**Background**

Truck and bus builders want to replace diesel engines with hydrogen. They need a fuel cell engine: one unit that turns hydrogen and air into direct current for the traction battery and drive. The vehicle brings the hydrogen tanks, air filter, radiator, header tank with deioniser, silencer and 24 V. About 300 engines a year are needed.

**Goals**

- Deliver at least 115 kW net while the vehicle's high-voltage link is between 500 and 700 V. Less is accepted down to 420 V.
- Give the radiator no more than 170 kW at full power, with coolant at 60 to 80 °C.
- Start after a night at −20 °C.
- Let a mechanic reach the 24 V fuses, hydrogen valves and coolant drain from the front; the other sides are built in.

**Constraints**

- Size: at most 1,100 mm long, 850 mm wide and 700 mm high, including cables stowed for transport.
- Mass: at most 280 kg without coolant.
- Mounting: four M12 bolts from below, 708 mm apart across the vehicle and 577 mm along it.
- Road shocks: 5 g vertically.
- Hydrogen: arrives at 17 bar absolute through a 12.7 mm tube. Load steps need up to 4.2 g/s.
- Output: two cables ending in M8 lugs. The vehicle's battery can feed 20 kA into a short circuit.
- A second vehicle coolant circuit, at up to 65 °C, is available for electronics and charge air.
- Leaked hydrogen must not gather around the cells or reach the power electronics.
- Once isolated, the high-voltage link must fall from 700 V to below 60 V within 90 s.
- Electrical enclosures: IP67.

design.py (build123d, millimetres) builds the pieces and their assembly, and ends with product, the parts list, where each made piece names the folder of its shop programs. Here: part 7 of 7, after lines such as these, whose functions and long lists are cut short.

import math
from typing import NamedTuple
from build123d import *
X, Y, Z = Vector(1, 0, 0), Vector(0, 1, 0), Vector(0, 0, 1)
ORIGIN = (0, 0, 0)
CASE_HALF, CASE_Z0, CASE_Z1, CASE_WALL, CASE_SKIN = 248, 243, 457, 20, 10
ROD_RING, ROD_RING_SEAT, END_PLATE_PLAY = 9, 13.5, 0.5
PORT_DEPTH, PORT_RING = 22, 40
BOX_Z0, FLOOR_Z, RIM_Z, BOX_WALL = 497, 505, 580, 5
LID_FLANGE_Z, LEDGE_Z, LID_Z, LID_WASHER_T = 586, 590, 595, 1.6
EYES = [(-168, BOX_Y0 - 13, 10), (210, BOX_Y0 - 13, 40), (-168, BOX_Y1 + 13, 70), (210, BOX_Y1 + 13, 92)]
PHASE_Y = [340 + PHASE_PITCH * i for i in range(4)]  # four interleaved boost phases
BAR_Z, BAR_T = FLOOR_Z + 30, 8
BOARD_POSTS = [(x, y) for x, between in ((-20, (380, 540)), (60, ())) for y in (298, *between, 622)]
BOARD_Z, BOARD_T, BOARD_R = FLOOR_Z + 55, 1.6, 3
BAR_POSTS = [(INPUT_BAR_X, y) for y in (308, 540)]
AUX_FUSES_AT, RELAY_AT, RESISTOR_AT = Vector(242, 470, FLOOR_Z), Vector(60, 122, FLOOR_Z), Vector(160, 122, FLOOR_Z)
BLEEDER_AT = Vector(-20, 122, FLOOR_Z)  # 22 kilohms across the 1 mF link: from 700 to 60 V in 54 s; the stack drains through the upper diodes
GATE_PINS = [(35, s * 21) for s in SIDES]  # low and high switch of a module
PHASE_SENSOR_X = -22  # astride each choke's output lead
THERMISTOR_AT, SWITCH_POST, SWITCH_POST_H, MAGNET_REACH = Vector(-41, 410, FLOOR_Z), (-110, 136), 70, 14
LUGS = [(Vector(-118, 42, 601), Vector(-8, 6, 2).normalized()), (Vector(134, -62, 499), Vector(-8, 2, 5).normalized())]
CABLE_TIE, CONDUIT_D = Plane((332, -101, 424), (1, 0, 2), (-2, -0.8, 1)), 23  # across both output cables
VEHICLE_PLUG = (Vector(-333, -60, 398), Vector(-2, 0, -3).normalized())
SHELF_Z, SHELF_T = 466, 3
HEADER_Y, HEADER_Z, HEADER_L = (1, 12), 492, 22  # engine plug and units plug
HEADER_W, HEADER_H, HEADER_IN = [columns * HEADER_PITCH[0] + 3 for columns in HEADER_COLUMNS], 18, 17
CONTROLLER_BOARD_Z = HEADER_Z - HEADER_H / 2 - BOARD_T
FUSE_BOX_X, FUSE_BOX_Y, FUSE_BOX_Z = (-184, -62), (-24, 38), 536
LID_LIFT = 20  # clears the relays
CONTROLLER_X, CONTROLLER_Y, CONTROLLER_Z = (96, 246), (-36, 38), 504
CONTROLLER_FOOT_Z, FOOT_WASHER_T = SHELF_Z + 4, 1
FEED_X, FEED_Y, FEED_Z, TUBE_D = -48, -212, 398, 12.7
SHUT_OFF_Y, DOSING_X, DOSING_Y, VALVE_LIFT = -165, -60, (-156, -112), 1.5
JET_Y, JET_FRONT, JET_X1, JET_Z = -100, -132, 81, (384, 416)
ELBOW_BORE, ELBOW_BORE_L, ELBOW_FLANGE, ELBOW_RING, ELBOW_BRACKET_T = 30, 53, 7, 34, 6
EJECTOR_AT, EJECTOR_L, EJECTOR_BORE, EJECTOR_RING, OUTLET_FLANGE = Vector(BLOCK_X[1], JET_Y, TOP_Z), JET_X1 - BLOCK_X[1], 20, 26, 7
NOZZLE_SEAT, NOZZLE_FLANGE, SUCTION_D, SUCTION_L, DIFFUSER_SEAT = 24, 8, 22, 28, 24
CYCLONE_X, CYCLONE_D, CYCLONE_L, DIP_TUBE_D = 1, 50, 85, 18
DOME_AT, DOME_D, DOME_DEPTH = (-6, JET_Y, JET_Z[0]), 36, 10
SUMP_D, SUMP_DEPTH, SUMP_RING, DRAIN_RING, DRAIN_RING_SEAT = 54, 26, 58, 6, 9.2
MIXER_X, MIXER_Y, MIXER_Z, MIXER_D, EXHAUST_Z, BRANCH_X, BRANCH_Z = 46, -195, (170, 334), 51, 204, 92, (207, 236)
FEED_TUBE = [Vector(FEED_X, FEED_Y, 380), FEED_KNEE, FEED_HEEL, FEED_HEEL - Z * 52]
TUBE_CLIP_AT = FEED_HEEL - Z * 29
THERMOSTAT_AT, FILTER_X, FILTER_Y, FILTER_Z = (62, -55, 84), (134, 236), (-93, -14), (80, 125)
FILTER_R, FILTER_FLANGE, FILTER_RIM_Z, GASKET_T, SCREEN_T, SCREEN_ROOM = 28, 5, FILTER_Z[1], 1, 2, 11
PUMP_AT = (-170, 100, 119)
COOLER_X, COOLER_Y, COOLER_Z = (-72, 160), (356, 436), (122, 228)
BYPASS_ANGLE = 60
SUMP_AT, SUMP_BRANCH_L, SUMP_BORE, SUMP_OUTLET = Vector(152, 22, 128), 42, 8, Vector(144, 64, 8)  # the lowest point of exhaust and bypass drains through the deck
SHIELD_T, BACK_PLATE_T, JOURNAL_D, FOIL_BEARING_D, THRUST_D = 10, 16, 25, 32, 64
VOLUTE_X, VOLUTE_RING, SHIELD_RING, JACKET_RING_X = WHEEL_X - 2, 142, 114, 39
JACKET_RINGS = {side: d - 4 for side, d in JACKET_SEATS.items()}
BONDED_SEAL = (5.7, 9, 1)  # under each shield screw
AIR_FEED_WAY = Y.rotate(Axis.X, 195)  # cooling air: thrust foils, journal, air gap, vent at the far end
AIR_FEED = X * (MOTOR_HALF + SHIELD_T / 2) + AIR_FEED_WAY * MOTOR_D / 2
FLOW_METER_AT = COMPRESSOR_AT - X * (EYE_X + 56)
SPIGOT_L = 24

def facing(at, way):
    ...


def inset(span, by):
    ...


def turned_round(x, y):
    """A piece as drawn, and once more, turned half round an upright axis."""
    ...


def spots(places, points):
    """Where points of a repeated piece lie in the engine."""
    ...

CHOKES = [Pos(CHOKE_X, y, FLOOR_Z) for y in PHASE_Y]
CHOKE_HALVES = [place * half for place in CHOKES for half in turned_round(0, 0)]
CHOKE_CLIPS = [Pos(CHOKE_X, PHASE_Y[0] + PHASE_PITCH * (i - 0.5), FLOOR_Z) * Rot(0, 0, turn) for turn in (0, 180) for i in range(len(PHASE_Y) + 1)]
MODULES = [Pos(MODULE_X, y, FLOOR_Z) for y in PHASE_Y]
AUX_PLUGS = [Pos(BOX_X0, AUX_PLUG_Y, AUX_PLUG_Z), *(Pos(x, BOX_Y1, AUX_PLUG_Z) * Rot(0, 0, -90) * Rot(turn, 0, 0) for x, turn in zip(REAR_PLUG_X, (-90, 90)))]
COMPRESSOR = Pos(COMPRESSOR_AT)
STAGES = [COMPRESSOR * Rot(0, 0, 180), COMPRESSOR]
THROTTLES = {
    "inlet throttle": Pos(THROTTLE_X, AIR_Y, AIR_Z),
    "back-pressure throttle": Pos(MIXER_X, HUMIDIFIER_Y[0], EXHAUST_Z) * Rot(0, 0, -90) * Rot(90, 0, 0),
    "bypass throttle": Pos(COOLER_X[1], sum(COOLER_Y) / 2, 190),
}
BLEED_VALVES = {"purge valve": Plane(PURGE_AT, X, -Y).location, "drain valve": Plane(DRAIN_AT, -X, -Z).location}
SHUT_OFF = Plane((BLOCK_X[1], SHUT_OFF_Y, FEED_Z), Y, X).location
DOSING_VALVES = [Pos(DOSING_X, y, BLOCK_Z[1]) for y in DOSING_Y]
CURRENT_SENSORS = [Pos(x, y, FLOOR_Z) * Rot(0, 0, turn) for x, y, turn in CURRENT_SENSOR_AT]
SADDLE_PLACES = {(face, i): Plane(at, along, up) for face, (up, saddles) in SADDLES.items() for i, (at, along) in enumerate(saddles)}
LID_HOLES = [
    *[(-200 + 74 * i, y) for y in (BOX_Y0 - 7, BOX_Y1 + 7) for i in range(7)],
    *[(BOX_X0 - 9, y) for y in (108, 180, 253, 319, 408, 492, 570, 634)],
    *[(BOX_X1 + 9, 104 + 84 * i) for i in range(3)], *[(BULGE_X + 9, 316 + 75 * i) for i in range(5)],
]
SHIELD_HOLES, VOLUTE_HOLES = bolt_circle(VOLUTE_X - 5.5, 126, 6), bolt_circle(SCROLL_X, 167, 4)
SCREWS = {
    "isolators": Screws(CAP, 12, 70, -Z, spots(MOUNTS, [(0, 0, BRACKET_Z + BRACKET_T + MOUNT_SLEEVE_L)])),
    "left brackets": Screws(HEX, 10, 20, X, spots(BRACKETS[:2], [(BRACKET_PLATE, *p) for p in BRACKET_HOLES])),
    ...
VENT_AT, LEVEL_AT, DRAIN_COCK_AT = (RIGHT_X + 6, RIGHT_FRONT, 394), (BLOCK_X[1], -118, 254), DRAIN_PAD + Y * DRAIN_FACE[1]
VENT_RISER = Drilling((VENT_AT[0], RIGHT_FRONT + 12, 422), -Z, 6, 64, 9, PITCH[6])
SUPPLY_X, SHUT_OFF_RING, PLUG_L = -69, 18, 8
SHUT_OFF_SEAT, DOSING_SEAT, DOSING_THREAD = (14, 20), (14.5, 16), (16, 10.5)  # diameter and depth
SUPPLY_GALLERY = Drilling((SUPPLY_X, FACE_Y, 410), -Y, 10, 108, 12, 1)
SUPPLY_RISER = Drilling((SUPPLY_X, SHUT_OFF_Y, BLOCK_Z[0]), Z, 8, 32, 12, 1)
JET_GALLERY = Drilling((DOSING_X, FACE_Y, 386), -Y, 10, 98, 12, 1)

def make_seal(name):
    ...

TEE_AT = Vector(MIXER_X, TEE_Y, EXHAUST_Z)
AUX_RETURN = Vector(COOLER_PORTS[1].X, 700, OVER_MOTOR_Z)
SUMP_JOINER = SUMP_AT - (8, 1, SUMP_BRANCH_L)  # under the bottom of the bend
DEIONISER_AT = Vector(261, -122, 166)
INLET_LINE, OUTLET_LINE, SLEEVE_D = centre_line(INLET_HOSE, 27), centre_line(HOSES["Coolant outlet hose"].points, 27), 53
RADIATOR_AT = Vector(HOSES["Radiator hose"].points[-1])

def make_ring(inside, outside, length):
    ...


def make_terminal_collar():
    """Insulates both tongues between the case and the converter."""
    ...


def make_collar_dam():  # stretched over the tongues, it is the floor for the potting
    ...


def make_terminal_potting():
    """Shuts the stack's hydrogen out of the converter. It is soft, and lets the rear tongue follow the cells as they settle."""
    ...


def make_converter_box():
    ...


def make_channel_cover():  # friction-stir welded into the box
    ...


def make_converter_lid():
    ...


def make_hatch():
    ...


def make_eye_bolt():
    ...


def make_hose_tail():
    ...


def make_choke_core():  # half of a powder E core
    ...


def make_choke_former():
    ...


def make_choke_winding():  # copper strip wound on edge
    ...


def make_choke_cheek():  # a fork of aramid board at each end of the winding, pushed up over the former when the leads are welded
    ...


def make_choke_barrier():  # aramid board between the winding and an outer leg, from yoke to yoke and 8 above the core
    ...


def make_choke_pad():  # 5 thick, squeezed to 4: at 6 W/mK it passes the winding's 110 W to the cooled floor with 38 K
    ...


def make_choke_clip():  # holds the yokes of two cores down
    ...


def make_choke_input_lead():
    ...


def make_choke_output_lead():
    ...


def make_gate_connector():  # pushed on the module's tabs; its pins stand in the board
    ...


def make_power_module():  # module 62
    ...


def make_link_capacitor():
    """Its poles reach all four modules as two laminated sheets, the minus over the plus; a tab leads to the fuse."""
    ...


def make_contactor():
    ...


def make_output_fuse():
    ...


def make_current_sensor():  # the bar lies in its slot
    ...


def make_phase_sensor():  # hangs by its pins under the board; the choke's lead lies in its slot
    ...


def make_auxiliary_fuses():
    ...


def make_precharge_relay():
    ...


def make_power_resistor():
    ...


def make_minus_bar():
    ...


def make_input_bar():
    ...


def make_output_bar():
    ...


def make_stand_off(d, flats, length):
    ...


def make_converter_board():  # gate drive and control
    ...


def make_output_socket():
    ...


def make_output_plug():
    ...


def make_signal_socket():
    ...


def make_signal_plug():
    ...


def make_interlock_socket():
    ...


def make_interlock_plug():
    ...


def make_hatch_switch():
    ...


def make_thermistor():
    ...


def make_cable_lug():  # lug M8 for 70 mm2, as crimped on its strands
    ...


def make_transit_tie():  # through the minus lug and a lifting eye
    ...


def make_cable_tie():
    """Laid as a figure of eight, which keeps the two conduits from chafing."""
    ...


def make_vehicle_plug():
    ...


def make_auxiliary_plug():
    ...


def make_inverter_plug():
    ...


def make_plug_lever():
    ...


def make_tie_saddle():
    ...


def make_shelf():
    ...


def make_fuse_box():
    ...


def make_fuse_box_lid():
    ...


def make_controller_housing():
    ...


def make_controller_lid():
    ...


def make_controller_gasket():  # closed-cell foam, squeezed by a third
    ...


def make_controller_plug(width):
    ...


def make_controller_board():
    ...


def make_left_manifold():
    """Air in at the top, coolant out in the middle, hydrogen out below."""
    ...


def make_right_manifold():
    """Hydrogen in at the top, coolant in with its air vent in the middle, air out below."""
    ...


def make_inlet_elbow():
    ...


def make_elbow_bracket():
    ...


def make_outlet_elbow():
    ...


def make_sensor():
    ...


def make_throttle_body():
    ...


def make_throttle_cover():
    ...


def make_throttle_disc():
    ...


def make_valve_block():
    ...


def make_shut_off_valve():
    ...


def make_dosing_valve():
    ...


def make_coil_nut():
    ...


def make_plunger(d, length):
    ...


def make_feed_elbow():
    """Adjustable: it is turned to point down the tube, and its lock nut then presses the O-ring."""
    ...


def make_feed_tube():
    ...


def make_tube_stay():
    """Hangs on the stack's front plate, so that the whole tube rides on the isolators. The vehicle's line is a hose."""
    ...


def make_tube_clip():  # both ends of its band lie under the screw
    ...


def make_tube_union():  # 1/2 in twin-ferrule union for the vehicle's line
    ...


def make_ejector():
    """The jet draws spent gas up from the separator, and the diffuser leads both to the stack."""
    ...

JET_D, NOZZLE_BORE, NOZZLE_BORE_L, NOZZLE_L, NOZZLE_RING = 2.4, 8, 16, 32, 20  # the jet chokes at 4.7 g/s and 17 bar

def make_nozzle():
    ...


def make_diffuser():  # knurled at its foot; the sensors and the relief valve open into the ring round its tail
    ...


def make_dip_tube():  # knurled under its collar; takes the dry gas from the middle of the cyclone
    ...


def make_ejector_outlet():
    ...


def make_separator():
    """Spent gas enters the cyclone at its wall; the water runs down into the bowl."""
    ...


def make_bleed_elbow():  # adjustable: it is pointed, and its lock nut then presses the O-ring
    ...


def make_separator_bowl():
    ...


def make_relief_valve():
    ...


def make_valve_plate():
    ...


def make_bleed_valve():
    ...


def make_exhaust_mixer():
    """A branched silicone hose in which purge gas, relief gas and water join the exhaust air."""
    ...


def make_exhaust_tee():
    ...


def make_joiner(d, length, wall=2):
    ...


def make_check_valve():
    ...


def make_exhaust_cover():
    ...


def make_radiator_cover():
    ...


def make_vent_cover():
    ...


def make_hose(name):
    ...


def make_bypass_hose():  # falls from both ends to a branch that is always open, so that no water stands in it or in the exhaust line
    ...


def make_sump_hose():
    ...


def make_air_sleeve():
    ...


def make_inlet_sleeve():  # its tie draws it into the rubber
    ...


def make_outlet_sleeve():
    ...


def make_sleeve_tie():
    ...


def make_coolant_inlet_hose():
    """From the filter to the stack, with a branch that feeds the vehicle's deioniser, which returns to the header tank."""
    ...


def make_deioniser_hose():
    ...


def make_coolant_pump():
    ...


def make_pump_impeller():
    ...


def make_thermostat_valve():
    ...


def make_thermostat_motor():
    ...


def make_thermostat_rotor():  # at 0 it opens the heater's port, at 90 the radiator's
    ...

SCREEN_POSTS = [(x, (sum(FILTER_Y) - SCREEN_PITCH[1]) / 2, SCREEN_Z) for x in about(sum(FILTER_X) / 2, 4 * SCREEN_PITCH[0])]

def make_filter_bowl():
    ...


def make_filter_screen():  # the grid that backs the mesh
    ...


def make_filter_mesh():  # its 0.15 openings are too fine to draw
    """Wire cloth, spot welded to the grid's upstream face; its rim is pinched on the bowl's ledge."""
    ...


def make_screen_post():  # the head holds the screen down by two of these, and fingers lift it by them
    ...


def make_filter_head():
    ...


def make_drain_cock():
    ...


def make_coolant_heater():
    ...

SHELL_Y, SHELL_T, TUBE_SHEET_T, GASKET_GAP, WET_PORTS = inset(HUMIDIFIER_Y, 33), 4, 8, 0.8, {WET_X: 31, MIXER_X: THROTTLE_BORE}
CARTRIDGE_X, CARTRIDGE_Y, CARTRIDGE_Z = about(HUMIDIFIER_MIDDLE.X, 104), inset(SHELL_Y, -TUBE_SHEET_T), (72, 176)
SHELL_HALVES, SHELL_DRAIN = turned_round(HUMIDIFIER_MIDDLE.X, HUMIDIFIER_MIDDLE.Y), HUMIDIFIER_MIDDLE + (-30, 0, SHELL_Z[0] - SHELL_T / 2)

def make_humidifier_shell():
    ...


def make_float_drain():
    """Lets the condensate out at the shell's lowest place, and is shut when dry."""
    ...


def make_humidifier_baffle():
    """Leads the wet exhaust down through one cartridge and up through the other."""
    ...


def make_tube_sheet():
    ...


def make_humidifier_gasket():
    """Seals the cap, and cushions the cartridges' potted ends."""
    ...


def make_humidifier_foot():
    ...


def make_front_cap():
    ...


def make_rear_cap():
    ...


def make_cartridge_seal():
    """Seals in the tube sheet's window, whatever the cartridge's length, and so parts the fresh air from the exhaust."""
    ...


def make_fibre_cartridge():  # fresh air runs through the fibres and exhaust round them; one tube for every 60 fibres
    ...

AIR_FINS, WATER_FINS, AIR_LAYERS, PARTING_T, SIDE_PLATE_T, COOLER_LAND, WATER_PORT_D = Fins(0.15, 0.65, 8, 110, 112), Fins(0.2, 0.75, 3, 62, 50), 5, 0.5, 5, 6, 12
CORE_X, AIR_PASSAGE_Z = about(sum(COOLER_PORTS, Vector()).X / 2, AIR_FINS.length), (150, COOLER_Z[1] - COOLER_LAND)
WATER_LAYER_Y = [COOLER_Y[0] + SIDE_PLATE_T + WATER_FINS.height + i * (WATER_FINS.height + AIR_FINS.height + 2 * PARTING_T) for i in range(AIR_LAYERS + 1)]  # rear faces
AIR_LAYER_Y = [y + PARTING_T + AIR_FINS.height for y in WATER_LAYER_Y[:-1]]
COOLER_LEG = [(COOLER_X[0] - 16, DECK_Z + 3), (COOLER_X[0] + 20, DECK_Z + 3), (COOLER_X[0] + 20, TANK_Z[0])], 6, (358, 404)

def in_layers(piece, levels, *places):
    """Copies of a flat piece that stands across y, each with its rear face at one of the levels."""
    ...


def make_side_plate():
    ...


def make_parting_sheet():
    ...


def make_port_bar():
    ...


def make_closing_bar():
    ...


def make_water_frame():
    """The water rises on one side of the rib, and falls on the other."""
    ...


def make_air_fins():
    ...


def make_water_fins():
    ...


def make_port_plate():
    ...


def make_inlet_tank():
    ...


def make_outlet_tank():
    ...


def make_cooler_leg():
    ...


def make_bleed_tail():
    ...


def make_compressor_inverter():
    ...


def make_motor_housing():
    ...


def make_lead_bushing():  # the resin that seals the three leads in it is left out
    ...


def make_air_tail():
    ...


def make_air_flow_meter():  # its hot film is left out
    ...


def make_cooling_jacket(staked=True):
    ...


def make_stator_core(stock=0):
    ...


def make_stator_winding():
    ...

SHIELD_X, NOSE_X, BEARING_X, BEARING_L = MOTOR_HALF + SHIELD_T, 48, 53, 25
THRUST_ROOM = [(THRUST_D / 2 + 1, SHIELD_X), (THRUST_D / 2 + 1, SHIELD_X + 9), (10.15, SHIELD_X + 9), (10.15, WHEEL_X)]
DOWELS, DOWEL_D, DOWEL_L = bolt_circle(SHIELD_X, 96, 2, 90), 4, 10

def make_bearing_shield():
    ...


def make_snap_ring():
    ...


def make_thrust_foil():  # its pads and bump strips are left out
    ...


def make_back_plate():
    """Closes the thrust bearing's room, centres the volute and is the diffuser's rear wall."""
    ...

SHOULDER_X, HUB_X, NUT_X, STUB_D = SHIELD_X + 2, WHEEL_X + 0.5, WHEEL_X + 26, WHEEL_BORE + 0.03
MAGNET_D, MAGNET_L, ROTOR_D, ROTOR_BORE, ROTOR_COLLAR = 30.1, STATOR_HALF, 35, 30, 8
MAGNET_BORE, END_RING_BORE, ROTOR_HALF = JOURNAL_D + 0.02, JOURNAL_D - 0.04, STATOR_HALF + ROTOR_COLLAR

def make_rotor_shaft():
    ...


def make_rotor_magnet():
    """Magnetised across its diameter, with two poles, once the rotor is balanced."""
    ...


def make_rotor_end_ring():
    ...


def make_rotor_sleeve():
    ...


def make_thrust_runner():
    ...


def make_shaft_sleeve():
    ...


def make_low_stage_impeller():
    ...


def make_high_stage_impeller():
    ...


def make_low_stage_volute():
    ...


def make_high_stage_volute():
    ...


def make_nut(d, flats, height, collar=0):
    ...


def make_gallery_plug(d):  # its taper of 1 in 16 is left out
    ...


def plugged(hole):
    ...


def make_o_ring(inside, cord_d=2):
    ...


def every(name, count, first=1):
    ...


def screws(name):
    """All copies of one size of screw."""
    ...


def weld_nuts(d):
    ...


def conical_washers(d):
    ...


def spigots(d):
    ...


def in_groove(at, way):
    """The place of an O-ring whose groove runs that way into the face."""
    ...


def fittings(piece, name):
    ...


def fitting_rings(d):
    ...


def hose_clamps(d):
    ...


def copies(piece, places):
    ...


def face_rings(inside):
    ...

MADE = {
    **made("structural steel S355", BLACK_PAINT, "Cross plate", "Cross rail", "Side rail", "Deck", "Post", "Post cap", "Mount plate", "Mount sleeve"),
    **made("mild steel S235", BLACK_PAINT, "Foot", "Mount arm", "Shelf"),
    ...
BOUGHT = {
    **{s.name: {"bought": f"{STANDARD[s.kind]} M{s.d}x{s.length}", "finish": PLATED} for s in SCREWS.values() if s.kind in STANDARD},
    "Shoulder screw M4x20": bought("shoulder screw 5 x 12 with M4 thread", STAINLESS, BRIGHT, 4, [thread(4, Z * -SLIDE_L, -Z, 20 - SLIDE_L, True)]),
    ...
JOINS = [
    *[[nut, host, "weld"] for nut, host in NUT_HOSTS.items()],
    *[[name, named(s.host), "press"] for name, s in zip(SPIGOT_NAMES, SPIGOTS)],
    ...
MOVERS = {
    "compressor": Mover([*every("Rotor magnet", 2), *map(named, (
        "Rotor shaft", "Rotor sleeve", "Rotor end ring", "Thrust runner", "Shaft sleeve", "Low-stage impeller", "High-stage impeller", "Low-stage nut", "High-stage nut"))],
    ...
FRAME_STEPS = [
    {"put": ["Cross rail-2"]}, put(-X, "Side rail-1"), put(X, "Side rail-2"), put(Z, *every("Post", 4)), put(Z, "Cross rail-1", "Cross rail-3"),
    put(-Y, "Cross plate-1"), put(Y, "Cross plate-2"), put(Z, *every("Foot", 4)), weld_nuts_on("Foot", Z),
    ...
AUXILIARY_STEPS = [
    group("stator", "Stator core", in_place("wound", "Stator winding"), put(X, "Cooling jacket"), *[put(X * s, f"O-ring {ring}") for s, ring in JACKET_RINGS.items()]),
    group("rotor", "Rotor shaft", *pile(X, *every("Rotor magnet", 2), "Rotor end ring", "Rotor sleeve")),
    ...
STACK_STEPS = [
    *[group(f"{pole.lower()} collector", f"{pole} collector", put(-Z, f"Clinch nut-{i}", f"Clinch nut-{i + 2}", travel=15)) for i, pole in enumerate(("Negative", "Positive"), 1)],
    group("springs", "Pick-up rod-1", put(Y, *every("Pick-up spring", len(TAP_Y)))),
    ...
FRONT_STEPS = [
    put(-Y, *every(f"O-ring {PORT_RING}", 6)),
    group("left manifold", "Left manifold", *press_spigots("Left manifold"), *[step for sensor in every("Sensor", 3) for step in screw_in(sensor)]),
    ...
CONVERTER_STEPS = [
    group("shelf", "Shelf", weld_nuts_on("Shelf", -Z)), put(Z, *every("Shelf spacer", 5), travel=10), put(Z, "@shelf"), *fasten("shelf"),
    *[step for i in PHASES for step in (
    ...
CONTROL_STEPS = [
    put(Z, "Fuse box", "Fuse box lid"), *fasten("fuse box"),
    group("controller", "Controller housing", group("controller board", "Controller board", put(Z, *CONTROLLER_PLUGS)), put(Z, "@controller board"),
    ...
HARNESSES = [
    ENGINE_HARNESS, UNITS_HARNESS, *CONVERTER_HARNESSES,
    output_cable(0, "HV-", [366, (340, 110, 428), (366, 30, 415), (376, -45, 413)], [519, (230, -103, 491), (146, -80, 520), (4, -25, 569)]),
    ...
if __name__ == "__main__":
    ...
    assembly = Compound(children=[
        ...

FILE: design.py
        Location() * make_terminal_collar(),  # Terminal collar-1
        Location() * make_collar_dam(),  # Collar dam-1
        Location() * make_terminal_potting(),  # Terminal potting-1

        Location() * make_converter_box(),  # Converter box-1
        Location() * make_channel_cover(),  # Channel cover-1
        Location() * make_converter_lid(),  # Converter lid-1
        Location() * make_hatch(),  # Hatch-1
        *copies(make_eye_bolt(), [Pos(x, y, RIM_Z) * Rot(0, 0, turn) for x, y, turn in EYES]),  # Eye bolt
        *copies(make_ring(6.4, 12, LID_WASHER_T), [Pos(x, y, LID_FLANGE_Z) for x, y in LID_HOLES]),  # Lid washer
        *fittings(make_hose_tail(), "Hose tail"),  # Hose tail
        *copies(make_choke_core(), CHOKE_HALVES),  # Choke core
        *copies(make_choke_cheek(), CHOKE_HALVES),  # Choke cheek
        *copies(make_choke_barrier(), CHOKE_HALVES),  # Choke barrier
        *copies(make_choke_former(), CHOKES),  # Choke former
        *copies(make_choke_winding(), CHOKES),  # Choke winding
        *copies(make_choke_input_lead(), CHOKES),  # Choke input lead
        *copies(make_choke_output_lead(), CHOKES),  # Choke output lead
        *copies(make_choke_pad(), CHOKES),  # Choke pad
        *copies(make_choke_clip(), CHOKE_CLIPS),  # Choke clip
        *copies(make_power_module(), MODULES),  # Power module
        *copies(make_gate_connector(), map(Pos, spots(MODULES, GATE_PINS))),  # Gate connector
        *copies(make_phase_sensor(), [Pos(PHASE_SENSOR_X, y) for y in PHASE_Y]),  # Phase sensor
        Location() * make_link_capacitor(),  # Link capacitor-1
        Location() * make_contactor(),  # Contactor-1
        Location() * make_output_fuse(),  # Output fuse-1
        Location() * make_minus_bar(),  # Minus bar-1
        Location() * make_input_bar(),  # Input bar-1
        Location() * make_output_bar(),  # Output bar-1
        *copies(make_current_sensor(), CURRENT_SENSORS),  # Current sensor
        Pos(AUX_FUSES_AT) * make_auxiliary_fuses(),  # Auxiliary fuses-1
        Pos(RELAY_AT) * make_precharge_relay(),  # Precharge relay-1
        Pos(RESISTOR_AT) * make_power_resistor(),  # Precharge resistor-1
        Pos(BLEEDER_AT) * make_power_resistor(),  # Bleed resistor-1
        Pos(THERMISTOR_AT) * make_thermistor(),  # Thermistor-1
        *copies(make_stand_off(6, 20, BAR_Z - FLOOR_Z), [Pos(*p, FLOOR_Z) for p in BAR_POSTS]),  # Bar post
        *copies(make_stand_off(4, 7, BOARD_Z - FLOOR_Z), [Pos(*p, FLOOR_Z) for p in BOARD_POSTS]),  # Board post
        Pos(*SWITCH_POST, FLOOR_Z) * make_stand_off(4, 7, SWITCH_POST_H),  # Switch post-1
        Pos(*SWITCH_POST, FLOOR_Z + SWITCH_POST_H) * make_hatch_switch(),  # Hatch switch-1
        facing(Vector(*SWITCH_POST, LID_Z) + Y * MAGNET_REACH, -Z) * make_plunger(10, 8),  # Hatch magnet-1
        Pos(0, 0, BOARD_Z) * make_converter_board(),  # Converter board-1
        Location() * make_output_socket(),  # Output socket-1
        Location() * make_output_plug(),  # Output plug-1
        Location() * make_signal_socket(),  # Signal socket-1
        Location() * make_signal_plug(),  # Signal plug-1
        Location() * make_interlock_socket(),  # Interlock socket-1
        Location() * make_interlock_plug(),  # Interlock plug-1
        *copies(make_auxiliary_plug(), AUX_PLUGS[::2]),  # Auxiliary plug
        *copies(make_plug_lever(), AUX_PLUGS[::2]),  # Plug lever
        AUX_PLUGS[1] * make_inverter_plug(),  # Inverter plug-1
        *copies(make_cable_lug(), [Plane(at, Y.cross(way), way).location for at, way in LUGS]),  # Cable lug
        Location() * make_transit_tie(),  # Transit tie-1
        CABLE_TIE.location * make_cable_tie(),  # Cable tie-1

        Location() * make_shelf(),  # Shelf-1
        Location() * make_fuse_box(),  # Fuse box-1
        Location() * make_fuse_box_lid(),  # Fuse box lid-1
        Location() * make_controller_housing(),  # Controller housing-1
        Location() * make_controller_gasket(),  # Controller gasket-1
        Location() * make_controller_lid(),  # Controller lid-1
        *copies(make_ring(6.6, 12, SHELF_Z - SHELF_T - CASE_Z1), [Pos(x, y, CASE_Z1) for x, y, _ in SCREWS["shelf"].heads]),  # Shelf spacer
        *copies(make_ring(5.3, 10, FOOT_WASHER_T), [Pos(x, y, CONTROLLER_FOOT_Z) for x, y, _ in SCREWS["controller"].heads]),  # Foot washer
        Pos(0, 0, CONTROLLER_BOARD_Z) * make_controller_board(),  # Controller board-1
        Pos(CONTROLLER_X[0], HEADER_Y[0], HEADER_Z) * Rot(0, 0, 180) * make_controller_plug(HEADER_W[0]),  # Controller plug-1
        Pos(CONTROLLER_X[1], HEADER_Y[1], HEADER_Z) * make_controller_plug(HEADER_W[1]),  # Units plug-1
        facing(*VEHICLE_PLUG) * make_vehicle_plug(),  # Vehicle plug-1
        *copies(make_tie_saddle(), [place.location for place in SADDLE_PLACES.values()]),  # Tie saddle

        Location() * make_left_manifold(),  # Left manifold-1
        Location() * make_right_manifold(),  # Right manifold-1
        Location() * make_inlet_elbow(),  # Inlet elbow-1
        Location() * make_elbow_bracket(),  # Elbow bracket-1
        Location() * make_outlet_elbow(),  # Outlet elbow-1
        *fittings(make_sensor(), "Sensor"),  # Sensor
        *fittings(make_sensor(), "Supply sensor"),  # Supply sensor
        *fittings(make_sensor(), "Level sensor"),  # Level sensor
        *fittings(make_sensor(), "Hydrogen detector"),  # Hydrogen detector
        *copies(make_throttle_body(), THROTTLES.values()),  # Throttle body
        *copies(make_throttle_cover(), THROTTLES.values()),  # Throttle cover
        *copies(make_throttle_disc(), THROTTLES.values()),  # Throttle disc
        *copies(make_o_ring(PORT_RING), [place * in_groove(ORIGIN, X) for place in THROTTLES.values()]),  # Throttle O-ring

        Location() * make_valve_block(),  # Valve block-1
        Location() * make_ejector(),  # Ejector-1
        Location() * make_ejector_outlet(),  # Ejector outlet-1
        Location() * make_separator(),  # Separator-1
        Location() * make_separator_bowl(),  # Separator bowl-1
        Location() * make_valve_plate(),  # Valve plate-1
        Location() * make_feed_tube(),  # Feed tube-1
        Location() * make_tube_stay(),  # Tube stay-1
        SHUT_OFF * make_shut_off_valve(),  # Shut-off valve-1
        SHUT_OFF * Pos(0, 0, -SHUT_OFF_SEAT[1]) * make_plunger(8, 40),  # Shut-off plunger-1
        *copies(make_dosing_valve(), DOSING_VALVES),  # Dosing valve
        *copies(make_plunger(8, 40), [place * Pos(0, 0, -DOSING_SEAT[1]) for place in DOSING_VALVES]),  # Dosing plunger
        *copies(make_coil_nut(), [place * Pos(0, 0, 55) for place in DOSING_VALVES]),  # Coil nut
        Pos(FEED_X, FEED_Y, FEED_Z) * make_feed_elbow(),  # Feed elbow-1
        Pos(TUBE_CLIP_AT) * Rot(0, 0, 90) * make_tube_clip(),  # Tube clip-1
        Pos(FEED_TUBE[-1] + Z * 16) * make_tube_union(),  # Tube union-1
        facing(EJECTOR_AT, X) * make_nozzle(),  # Nozzle-1
        facing(EJECTOR_AT + X * SUCTION_L, X) * make_diffuser(),  # Diffuser-1
        Pos(CYCLONE_X, JET_Y, JET_Z[0] - DOME_DEPTH) * make_dip_tube(),  # Dip tube-1
        *fittings(make_relief_valve(), "Relief valve"),  # Relief valve
        *fittings(make_bleed_elbow(), "Bleed elbow"),  # Bleed elbow
        *copies(make_bleed_valve(), BLEED_VALVES.values()),  # Bleed valve
        *copies(make_plunger(6, 12), [place * facing(X * 6, X) for place in BLEED_VALVES.values()]),  # Bleed plunger

        Location() * make_exhaust_mixer(),  # Exhaust mixer-1
        Pos(TEE_AT) * Rot(0, BYPASS_ANGLE, 0) * make_exhaust_tee(),  # Exhaust tee-1
        *copies(make_joiner(14, 16), [Pos(MIXER_X, MIXER_Y, MIXER_Z[1]), facing((BRANCH_X, MIXER_Y, BRANCH_Z[1]), X)]),  # Hose joiner
        facing((BRANCH_X, MIXER_Y, BRANCH_Z[0]), X) * make_check_valve(),  # Check valve-1
        facing(RADIATOR_AT, -Y) * make_joiner(32, SPIGOT_L),  # Radiator joiner-1
        facing(DEIONISER_AT, X) * make_joiner(20, 18),  # Deioniser joiner-1
        facing(AUX_RETURN, Y) * make_joiner(16, SPIGOT_L),  # Return joiner-1
        Pos(MIXER_X, MIXER_Y, MIXER_Z[0]) * make_exhaust_cover(),  # Exhaust cover-1
        Pos(RADIATOR_AT - Y * 2) * make_radiator_cover(),  # Radiator cover-1
        Pos(VENT_AT) * make_vent_cover(),  # Vent cover-1
        Pos(PUMP_AT) * make_coolant_pump(),  # Coolant pump-1
        Pos(PUMP_AT) * make_pump_impeller(),  # Pump impeller-1
        Pos(THERMOSTAT_AT) * make_thermostat_valve(),  # Thermostat valve-1
        Pos(THERMOSTAT_AT) * make_thermostat_motor(),  # Thermostat motor-1
        Pos(THERMOSTAT_AT) * make_thermostat_rotor(),  # Thermostat rotor-1
        Location() * make_coolant_heater(),  # Coolant heater-1
        Location() * make_filter_bowl(),  # Filter bowl-1
        Location() * make_filter_screen(),  # Filter screen-1
        Location() * make_filter_mesh(),  # Filter mesh-1
        Location() * make_filter_head(),  # Filter head-1
        *copies(make_screen_post(), map(Pos, SCREEN_POSTS)),  # Screen post
        *fittings(make_drain_cock(), "Drain cock"),  # Drain cock

        *copies(make_humidifier_shell(), SHELL_HALVES),  # Humidifier shell
        Location() * make_humidifier_baffle(),  # Humidifier baffle-1
        Location() * make_front_cap(),  # Front cap-1
        Location() * make_rear_cap(),  # Rear cap-1
        *in_layers(make_tube_sheet(), (SHELL_Y[0], CARTRIDGE_Y[1])),  # Tube sheet
        *in_layers(make_humidifier_gasket(), [y + GASKET_T / 2 for y in inset(CARTRIDGE_Y, -GASKET_GAP / 2)]),  # Humidifier gasket
        *in_layers(make_fibre_cartridge(), CARTRIDGE_Y[1:], *(Pos(x, 0) for x in CARTRIDGE_X)),  # Fibre cartridge
        *in_layers(make_cartridge_seal(), (SHELL_Y[0], CARTRIDGE_Y[1]), *(Pos(x, 0) for x in CARTRIDGE_X)),  # Cartridge seal
        *copies(make_humidifier_foot(), [Pos(x, 0) for x, *_ in SCREWS["humidifier"].heads[::2]]),  # Humidifier foot
        *fittings(make_float_drain(), "Float drain"),  # Float drain
        *in_layers(make_side_plate(), [COOLER_Y[0] + SIDE_PLATE_T]),  # Side plate
        *in_layers(make_water_frame(), WATER_LAYER_Y),  # Water frame
        *in_layers(make_water_fins(), WATER_LAYER_Y, *(Pos(x + 0.6, AIR_PASSAGE_Z[0]) for x in (CORE_X[0] + COOLER_LAND, (sum(CORE_X) + COOLER_LAND) / 2))),  # Water fins
        *in_layers(make_parting_sheet(), [y + PARTING_T for y in sorted(WATER_LAYER_Y[:-1] + AIR_LAYER_Y)]),  # Parting sheet
        *in_layers(make_port_bar(), AIR_LAYER_Y),  # Port bar
        *in_layers(make_closing_bar(), AIR_LAYER_Y),  # Closing bar
        *in_layers(make_air_fins(), AIR_LAYER_Y, Pos(CORE_X[1], AIR_PASSAGE_Z[0] + 0.6) * Rot(0, 0, 90)),  # Air fins
        Location() * make_port_plate(),  # Port plate-1
        Location() * make_inlet_tank(),  # Inlet tank-1
        Location() * make_outlet_tank(),  # Outlet tank-1

        *copies(make_cooler_leg(), turned_round(sum(COOLER_X) / 2, sum(COOLER_LEG[2]) / 2)),  # Cooler leg
        *fittings(make_bleed_tail(), "Bleed tail"),  # Bleed tail

        Location() * make_compressor_inverter(),  # Compressor inverter-1
        COMPRESSOR * make_motor_housing(),  # Motor housing-1
        COMPRESSOR * make_cooling_jacket(),  # Cooling jacket-1
        COMPRESSOR * make_stator_core(),  # Stator core-1
        COMPRESSOR * make_stator_winding(),  # Stator winding-1
        *fittings(make_lead_bushing(), "Lead bushing"),  # Lead bushing
        COMPRESSOR * facing(AIR_FEED, AIR_FEED_WAY) * make_air_tail(),  # Air tail-1
        *copies(make_bearing_shield(), STAGES),  # Bearing shield
        *copies(make_back_plate(), STAGES),  # Back plate
        *copies(make_plunger(DOWEL_D + 0.02, DOWEL_L), [stage * facing(at - X * DOWEL_L / 2, X) for stage in STAGES for at in DOWELS]),  # Dowel
        *copies(make_ring(JOURNAL_D, FOIL_BEARING_D + 0.02, BEARING_L), [stage * facing(X * BEARING_X, X) for stage in STAGES]),  # Journal foil
        *copies(make_snap_ring(), [stage * facing(X * BEARING_X, -X) for stage in STAGES]),  # Snap ring
        *copies(make_thrust_foil(), [COMPRESSOR * Pos(x, 0, 0) * Rot(0, turn, 0) for (_, x), turn in zip(THRUST_ROOM, (0, 180))]),  # Thrust foil
        COMPRESSOR * make_rotor_shaft(),  # Rotor shaft-1
        *copies(make_rotor_magnet(), [COMPRESSOR * facing(X * x, X) for x in (-MAGNET_L, 0)]),  # Rotor magnet
        COMPRESSOR * facing(X * MAGNET_L, X) * make_rotor_end_ring(),  # Rotor end ring-1
        COMPRESSOR * facing(X * -ROTOR_HALF, X) * make_rotor_sleeve(),  # Rotor sleeve-1
        STAGES[0] * make_shaft_sleeve(),  # Shaft sleeve-1
        STAGES[1] * make_thrust_runner(),  # Thrust runner-1
        STAGES[0] * make_low_stage_impeller(),  # Low-stage impeller-1
        STAGES[1] * make_high_stage_impeller(),  # High-stage impeller-1
        STAGES[0] * facing(X * NUT_X, X) * make_nut(8, 13, 5, 2),  # Low-stage nut-1
        STAGES[1] * facing(X * NUT_X, X) * make_nut(8, 13, 5, 2),  # High-stage nut-1
        STAGES[0] * make_low_stage_volute(),  # Low-stage volute-1
        STAGES[1] * make_high_stage_volute(),  # High-stage volute-1
        Pos(FLOW_METER_AT) * make_air_flow_meter(),  # Air flow meter-1

        Location() * make_hose("Air inlet hose"),  # Air inlet hose-1
        Location() * make_hose("Humid air hose"),  # Humid air hose-1
        Location() * make_hose("Air outlet hose"),  # Air outlet hose-1
        Location() * make_hose("Exhaust hose"),  # Exhaust hose-1
        Location() * make_bypass_hose(),  # Bypass hose-1
        facing(SUMP_JOINER, -Z) * make_joiner(SUMP_BORE, 16, 1),  # Sump joiner-1
        Location() * make_sump_hose(),  # Sump hose-1
        Location() * make_hose("Crossover hose"),  # Crossover hose-1
        Location() * make_hose("Charge air hose"),  # Charge air hose-1
        Location() * make_hose("Cooled air hose"),  # Cooled air hose-1
        Location() * make_hose("Coolant outlet hose"),  # Coolant outlet hose-1
        Location() * make_hose("Pump hose"),  # Pump hose-1
        Location() * make_hose("Radiator hose"),  # Radiator hose-1
        Location() * make_hose("Heater feed hose"),  # Heater feed hose-1
        Location() * make_hose("Heater return hose"),  # Heater return hose-1
        Location() * make_hose("Hydrogen feed hose"),  # Hydrogen feed hose-1
        Location() * make_hose("Hydrogen return hose"),  # Hydrogen return hose-1
        Location() * make_hose("Relief hose"),  # Relief hose-1
        Location() * make_hose("Water hose"),  # Water hose-1
        Location() * make_hose("Purge feed hose"),  # Purge feed hose-1
        Location() * make_hose("Purge hose"),  # Purge hose-1
        Location() * make_hose("Sweep air hose"),  # Sweep air hose-1
        Location() * make_hose("Bearing air hose"),  # Bearing air hose-1
        Location() * make_hose("Intake hose"),  # Intake hose-1
        Location() * make_hose("Converter hose"),  # Converter hose-1
        Location() * make_hose("Inverter hose"),  # Inverter hose-1
        Location() * make_hose("Jacket hose"),  # Jacket hose-1
        Location() * make_hose("Intercooler hose"),  # Intercooler hose-1
        Location() * make_coolant_inlet_hose(),  # Coolant inlet hose-1
        Location() * make_deioniser_hose(),  # Deioniser hose-1
        Location() * make_air_sleeve(),  # Air sleeve-1
        Location() * make_inlet_sleeve(),  # Inlet sleeve-1
        Location() * make_outlet_sleeve(),  # Outlet sleeve-1
        *copies(make_sleeve_tie(), [Plane(line @ t, Y.cross(line % t), line % t).location * Rot(0, 0, -90) for line, t in ((INLET_LINE[4], 0.08), (OUTLET_LINE[4], 0.45))]),  # Sleeve tie

        Location() * make_seal("front"),  # Front seal-1
        Location() * make_seal("rear"),  # Rear seal-1
        Location() * make_seal("monitor"),  # Monitor seal-1
        Location() * make_seal("neck"),  # Neck seal-1
        Location() * make_seal("lid"),  # Lid seal-1
        Location() * make_seal("hatch"),  # Hatch seal-1
        Location() * make_seal("collar"),  # Collar seal-1
        Location() * make_seal("filter"),  # Filter seal-1
        *face_rings(DRAIN_RING),  # O-ring 6
        *face_rings(ROD_RING),  # O-ring 9
        *face_rings(SHUT_OFF_RING),  # O-ring 18
        *face_rings(NOZZLE_RING),  # O-ring 20
        *face_rings(EJECTOR_RING),  # O-ring 26
        *face_rings(ELBOW_RING),  # O-ring 34
        *face_rings(PORT_RING),  # O-ring 40
        *face_rings(SUMP_RING),  # O-ring 58
        *face_rings(JACKET_RINGS[-1]),  # O-ring 106
        *face_rings(JACKET_RINGS[1]),  # O-ring 108
        *face_rings(SHIELD_RING),  # O-ring 114
        *copies(make_ring(*BONDED_SEAL), [stage * facing(p, -X) for stage in STAGES for p in SHIELD_HOLES]),  # Sealing washer
        *face_rings(VOLUTE_RING),  # O-ring 142
        *fitting_rings(8),  # Fitting O-ring 8
        *fitting_rings(12),  # Fitting O-ring 12
        *fitting_rings(14),  # Fitting O-ring 14
        *fitting_rings(16),  # Fitting O-ring 16
        *fitting_rings(22),  # Fitting O-ring 22
        *spigots(8),  # Spigot 8
        *spigots(14),  # Spigot 14
        *spigots(16),  # Spigot 16
        *spigots(20),  # Spigot 20
        *spigots(25),  # Spigot 25
        *spigots(32),  # Spigot 32
        *spigots(38),  # Spigot 38
        *spigots(45),  # Spigot 45
        *hose_clamps(12),  # Hose clamp 12
        *hose_clamps(14),  # Hose clamp 14
        *hose_clamps(20),  # Hose clamp 20
        *hose_clamps(22),  # Hose clamp 22
        *hose_clamps(24),  # Hose clamp 24
        *hose_clamps(28),  # Hose clamp 28
        *hose_clamps(33),  # Hose clamp 33
        *hose_clamps(40),  # Hose clamp 40
        *hose_clamps(48),  # Hose clamp 48
        *hose_clamps(51),  # Hose clamp 51
        *hose_clamps(54),  # Hose clamp 54
        *hose_clamps(60),  # Hose clamp 60
        *weld_nuts(5),  # Weld nut M5
        *weld_nuts(6),  # Weld nut M6
        *weld_nuts(8),  # Weld nut M8
        *weld_nuts(12),  # Weld nut M12
        *conical_washers(6),  # Conical washer M6
        *conical_washers(8),  # Conical washer M8
        *screws("Cap screw M3x8"),  # Cap screw M3x8
        *screws("Cap screw M3x12"),  # Cap screw M3x12
        *screws("Cap screw M4x6"),  # Cap screw M4x6
        *screws("Cap screw M4x8"),  # Cap screw M4x8
        *screws("Cap screw M4x10"),  # Cap screw M4x10
        *screws("Cap screw M4x12"),  # Cap screw M4x12
        *screws("Cap screw M4x16"),  # Cap screw M4x16
        *screws("Cap screw M4x20"),  # Cap screw M4x20
        *screws("Cap screw M4x40"),  # Cap screw M4x40
        *screws("Cap screw M4x50"),  # Cap screw M4x50
        *screws("Cap screw M5x10"),  # Cap screw M5x10
        *screws("Cap screw M5x12"),  # Cap screw M5x12
        *screws("Cap screw M5x16"),  # Cap screw M5x16
        *screws("Cap screw M5x25"),  # Cap screw M5x25
        *screws("Cap screw M5x30"),  # Cap screw M5x30
        *screws("Cap screw M5x35"),  # Cap screw M5x35
        *screws("Cap screw M5x60"),  # Cap screw M5x60
        *screws("Cap screw M6x8"),  # Cap screw M6x8
        *screws("Cap screw M6x10"),  # Cap screw M6x10
        *screws("Cap screw M6x12"),  # Cap screw M6x12
        *screws("Cap screw M6x16"),  # Cap screw M6x16
        *screws("Cap screw M6x20"),  # Cap screw M6x20
        *screws("Cap screw M6x25"),  # Cap screw M6x25
        *screws("Cap screw M6x30"),  # Cap screw M6x30
        *screws("Cap screw M8x16"),  # Cap screw M8x16
        *screws("Cap screw M8x20"),  # Cap screw M8x20
        *screws("Cap screw M8x25"),  # Cap screw M8x25
        *screws("Cap screw M8x45"),  # Cap screw M8x45
        *screws("Cap screw M12x70"),  # Cap screw M12x70
        *screws("Countersunk screw M6x20"),  # Countersunk screw M6x20
        *screws("Hex bolt M10x20"),  # Hex bolt M10x20
        *screws("Shoulder screw M4x20"),  # Shoulder screw M4x20
        *copies(make_gallery_plug(6), [plugged(VENT_RISER), STAGES[0] * facing(AIR_FEED - AIR_FEED_WAY, AIR_FEED_WAY)]),  # Gallery plug 6
        plugged(SUPPLY_RISER) * make_gallery_plug(8),  # Gallery plug 8-1
        *copies(make_gallery_plug(10), [plugged(SUPPLY_GALLERY), plugged(JET_GALLERY)]),  # Gallery plug 10
    ])
    product = {
        "name": "Hydrogen fuel cell engine, 130 kW",
        "yearly": 300,
        "pieces": MADE | BOUGHT,
        "bodies": {"frame": ["Cross rail-2"], **{name: m.copies for name, m in MOVERS.items()}, "fuse lid": ["Fuse box lid-1"]},
        "joins": JOINS,
        "joints": [
            *[{"name": name, "type": m.kind, "on": "frame", "moves": name, "at": m.at, "axis": m.axis, **({"range": [0, m.travel]} if m.travel else {})} for name, m in MOVERS.items()],
            {"name": "fuse lid", "type": "slide", "on": "frame", "moves": "fuse lid", "at": (sum(FUSE_BOX_X) / 2, sum(FUSE_BOX_Y) / 2, FUSE_BOX_Z), "axis": Z,
             "range": [0, LID_LIFT], "loose": True},
        ],
        "drives": [{"joint": name, "by": [m.case, m.copies[0]], "rated": m.rated, "peak": 1.2 * m.rated, "speed": m.speed, "brake": False} for name, m in MOVERS.items()],
        "harnesses": HARNESSES,
        "order": [*FRAME_STEPS, *AUXILIARY_STEPS, *STACK_STEPS, *FRONT_STEPS, *CONVERTER_STEPS, *CONTROL_STEPS],
        "show": [
            {"move": {"fuse lid": LID_LIFT}, "seconds": 0.8}, {"move": {"fuse lid": 0}, "seconds": 0.8},
            {"move": {"shut-off valve": VALVE_LIFT, "dosing valve 1": VALVE_LIFT, "dosing valve 2": VALVE_LIFT, "inlet throttle": 90, "back-pressure throttle": 50, "bypass throttle": 45}, "seconds": 1},
            {"move": {"compressor": 2880, "pump": 1080, "thermostat": 90, "bypass throttle": 0, "purge valve": VALVE_LIFT, "drain valve": VALVE_LIFT}, "seconds": 4.5, "steady": True},
        ],
        "stands": False,
        "mounted": every("Foot", 4),
        "part_of": "truck or bus",
        "spec": {
            "size": [754, None, None], "grams": 250000,
            "volts": 700, "amps": 250, "watts": 130000, "ka": 20, "watts_lost": 3000, "cooling": "liquid", "ip": 67,
            "mates": [["Power module-1", "module 62"], ["Converter box-1", "sink 62", MODULES[0].position, Z], *[[lug, "lug M8"] for lug in every("Cable lug", 2)]],
        },
    }
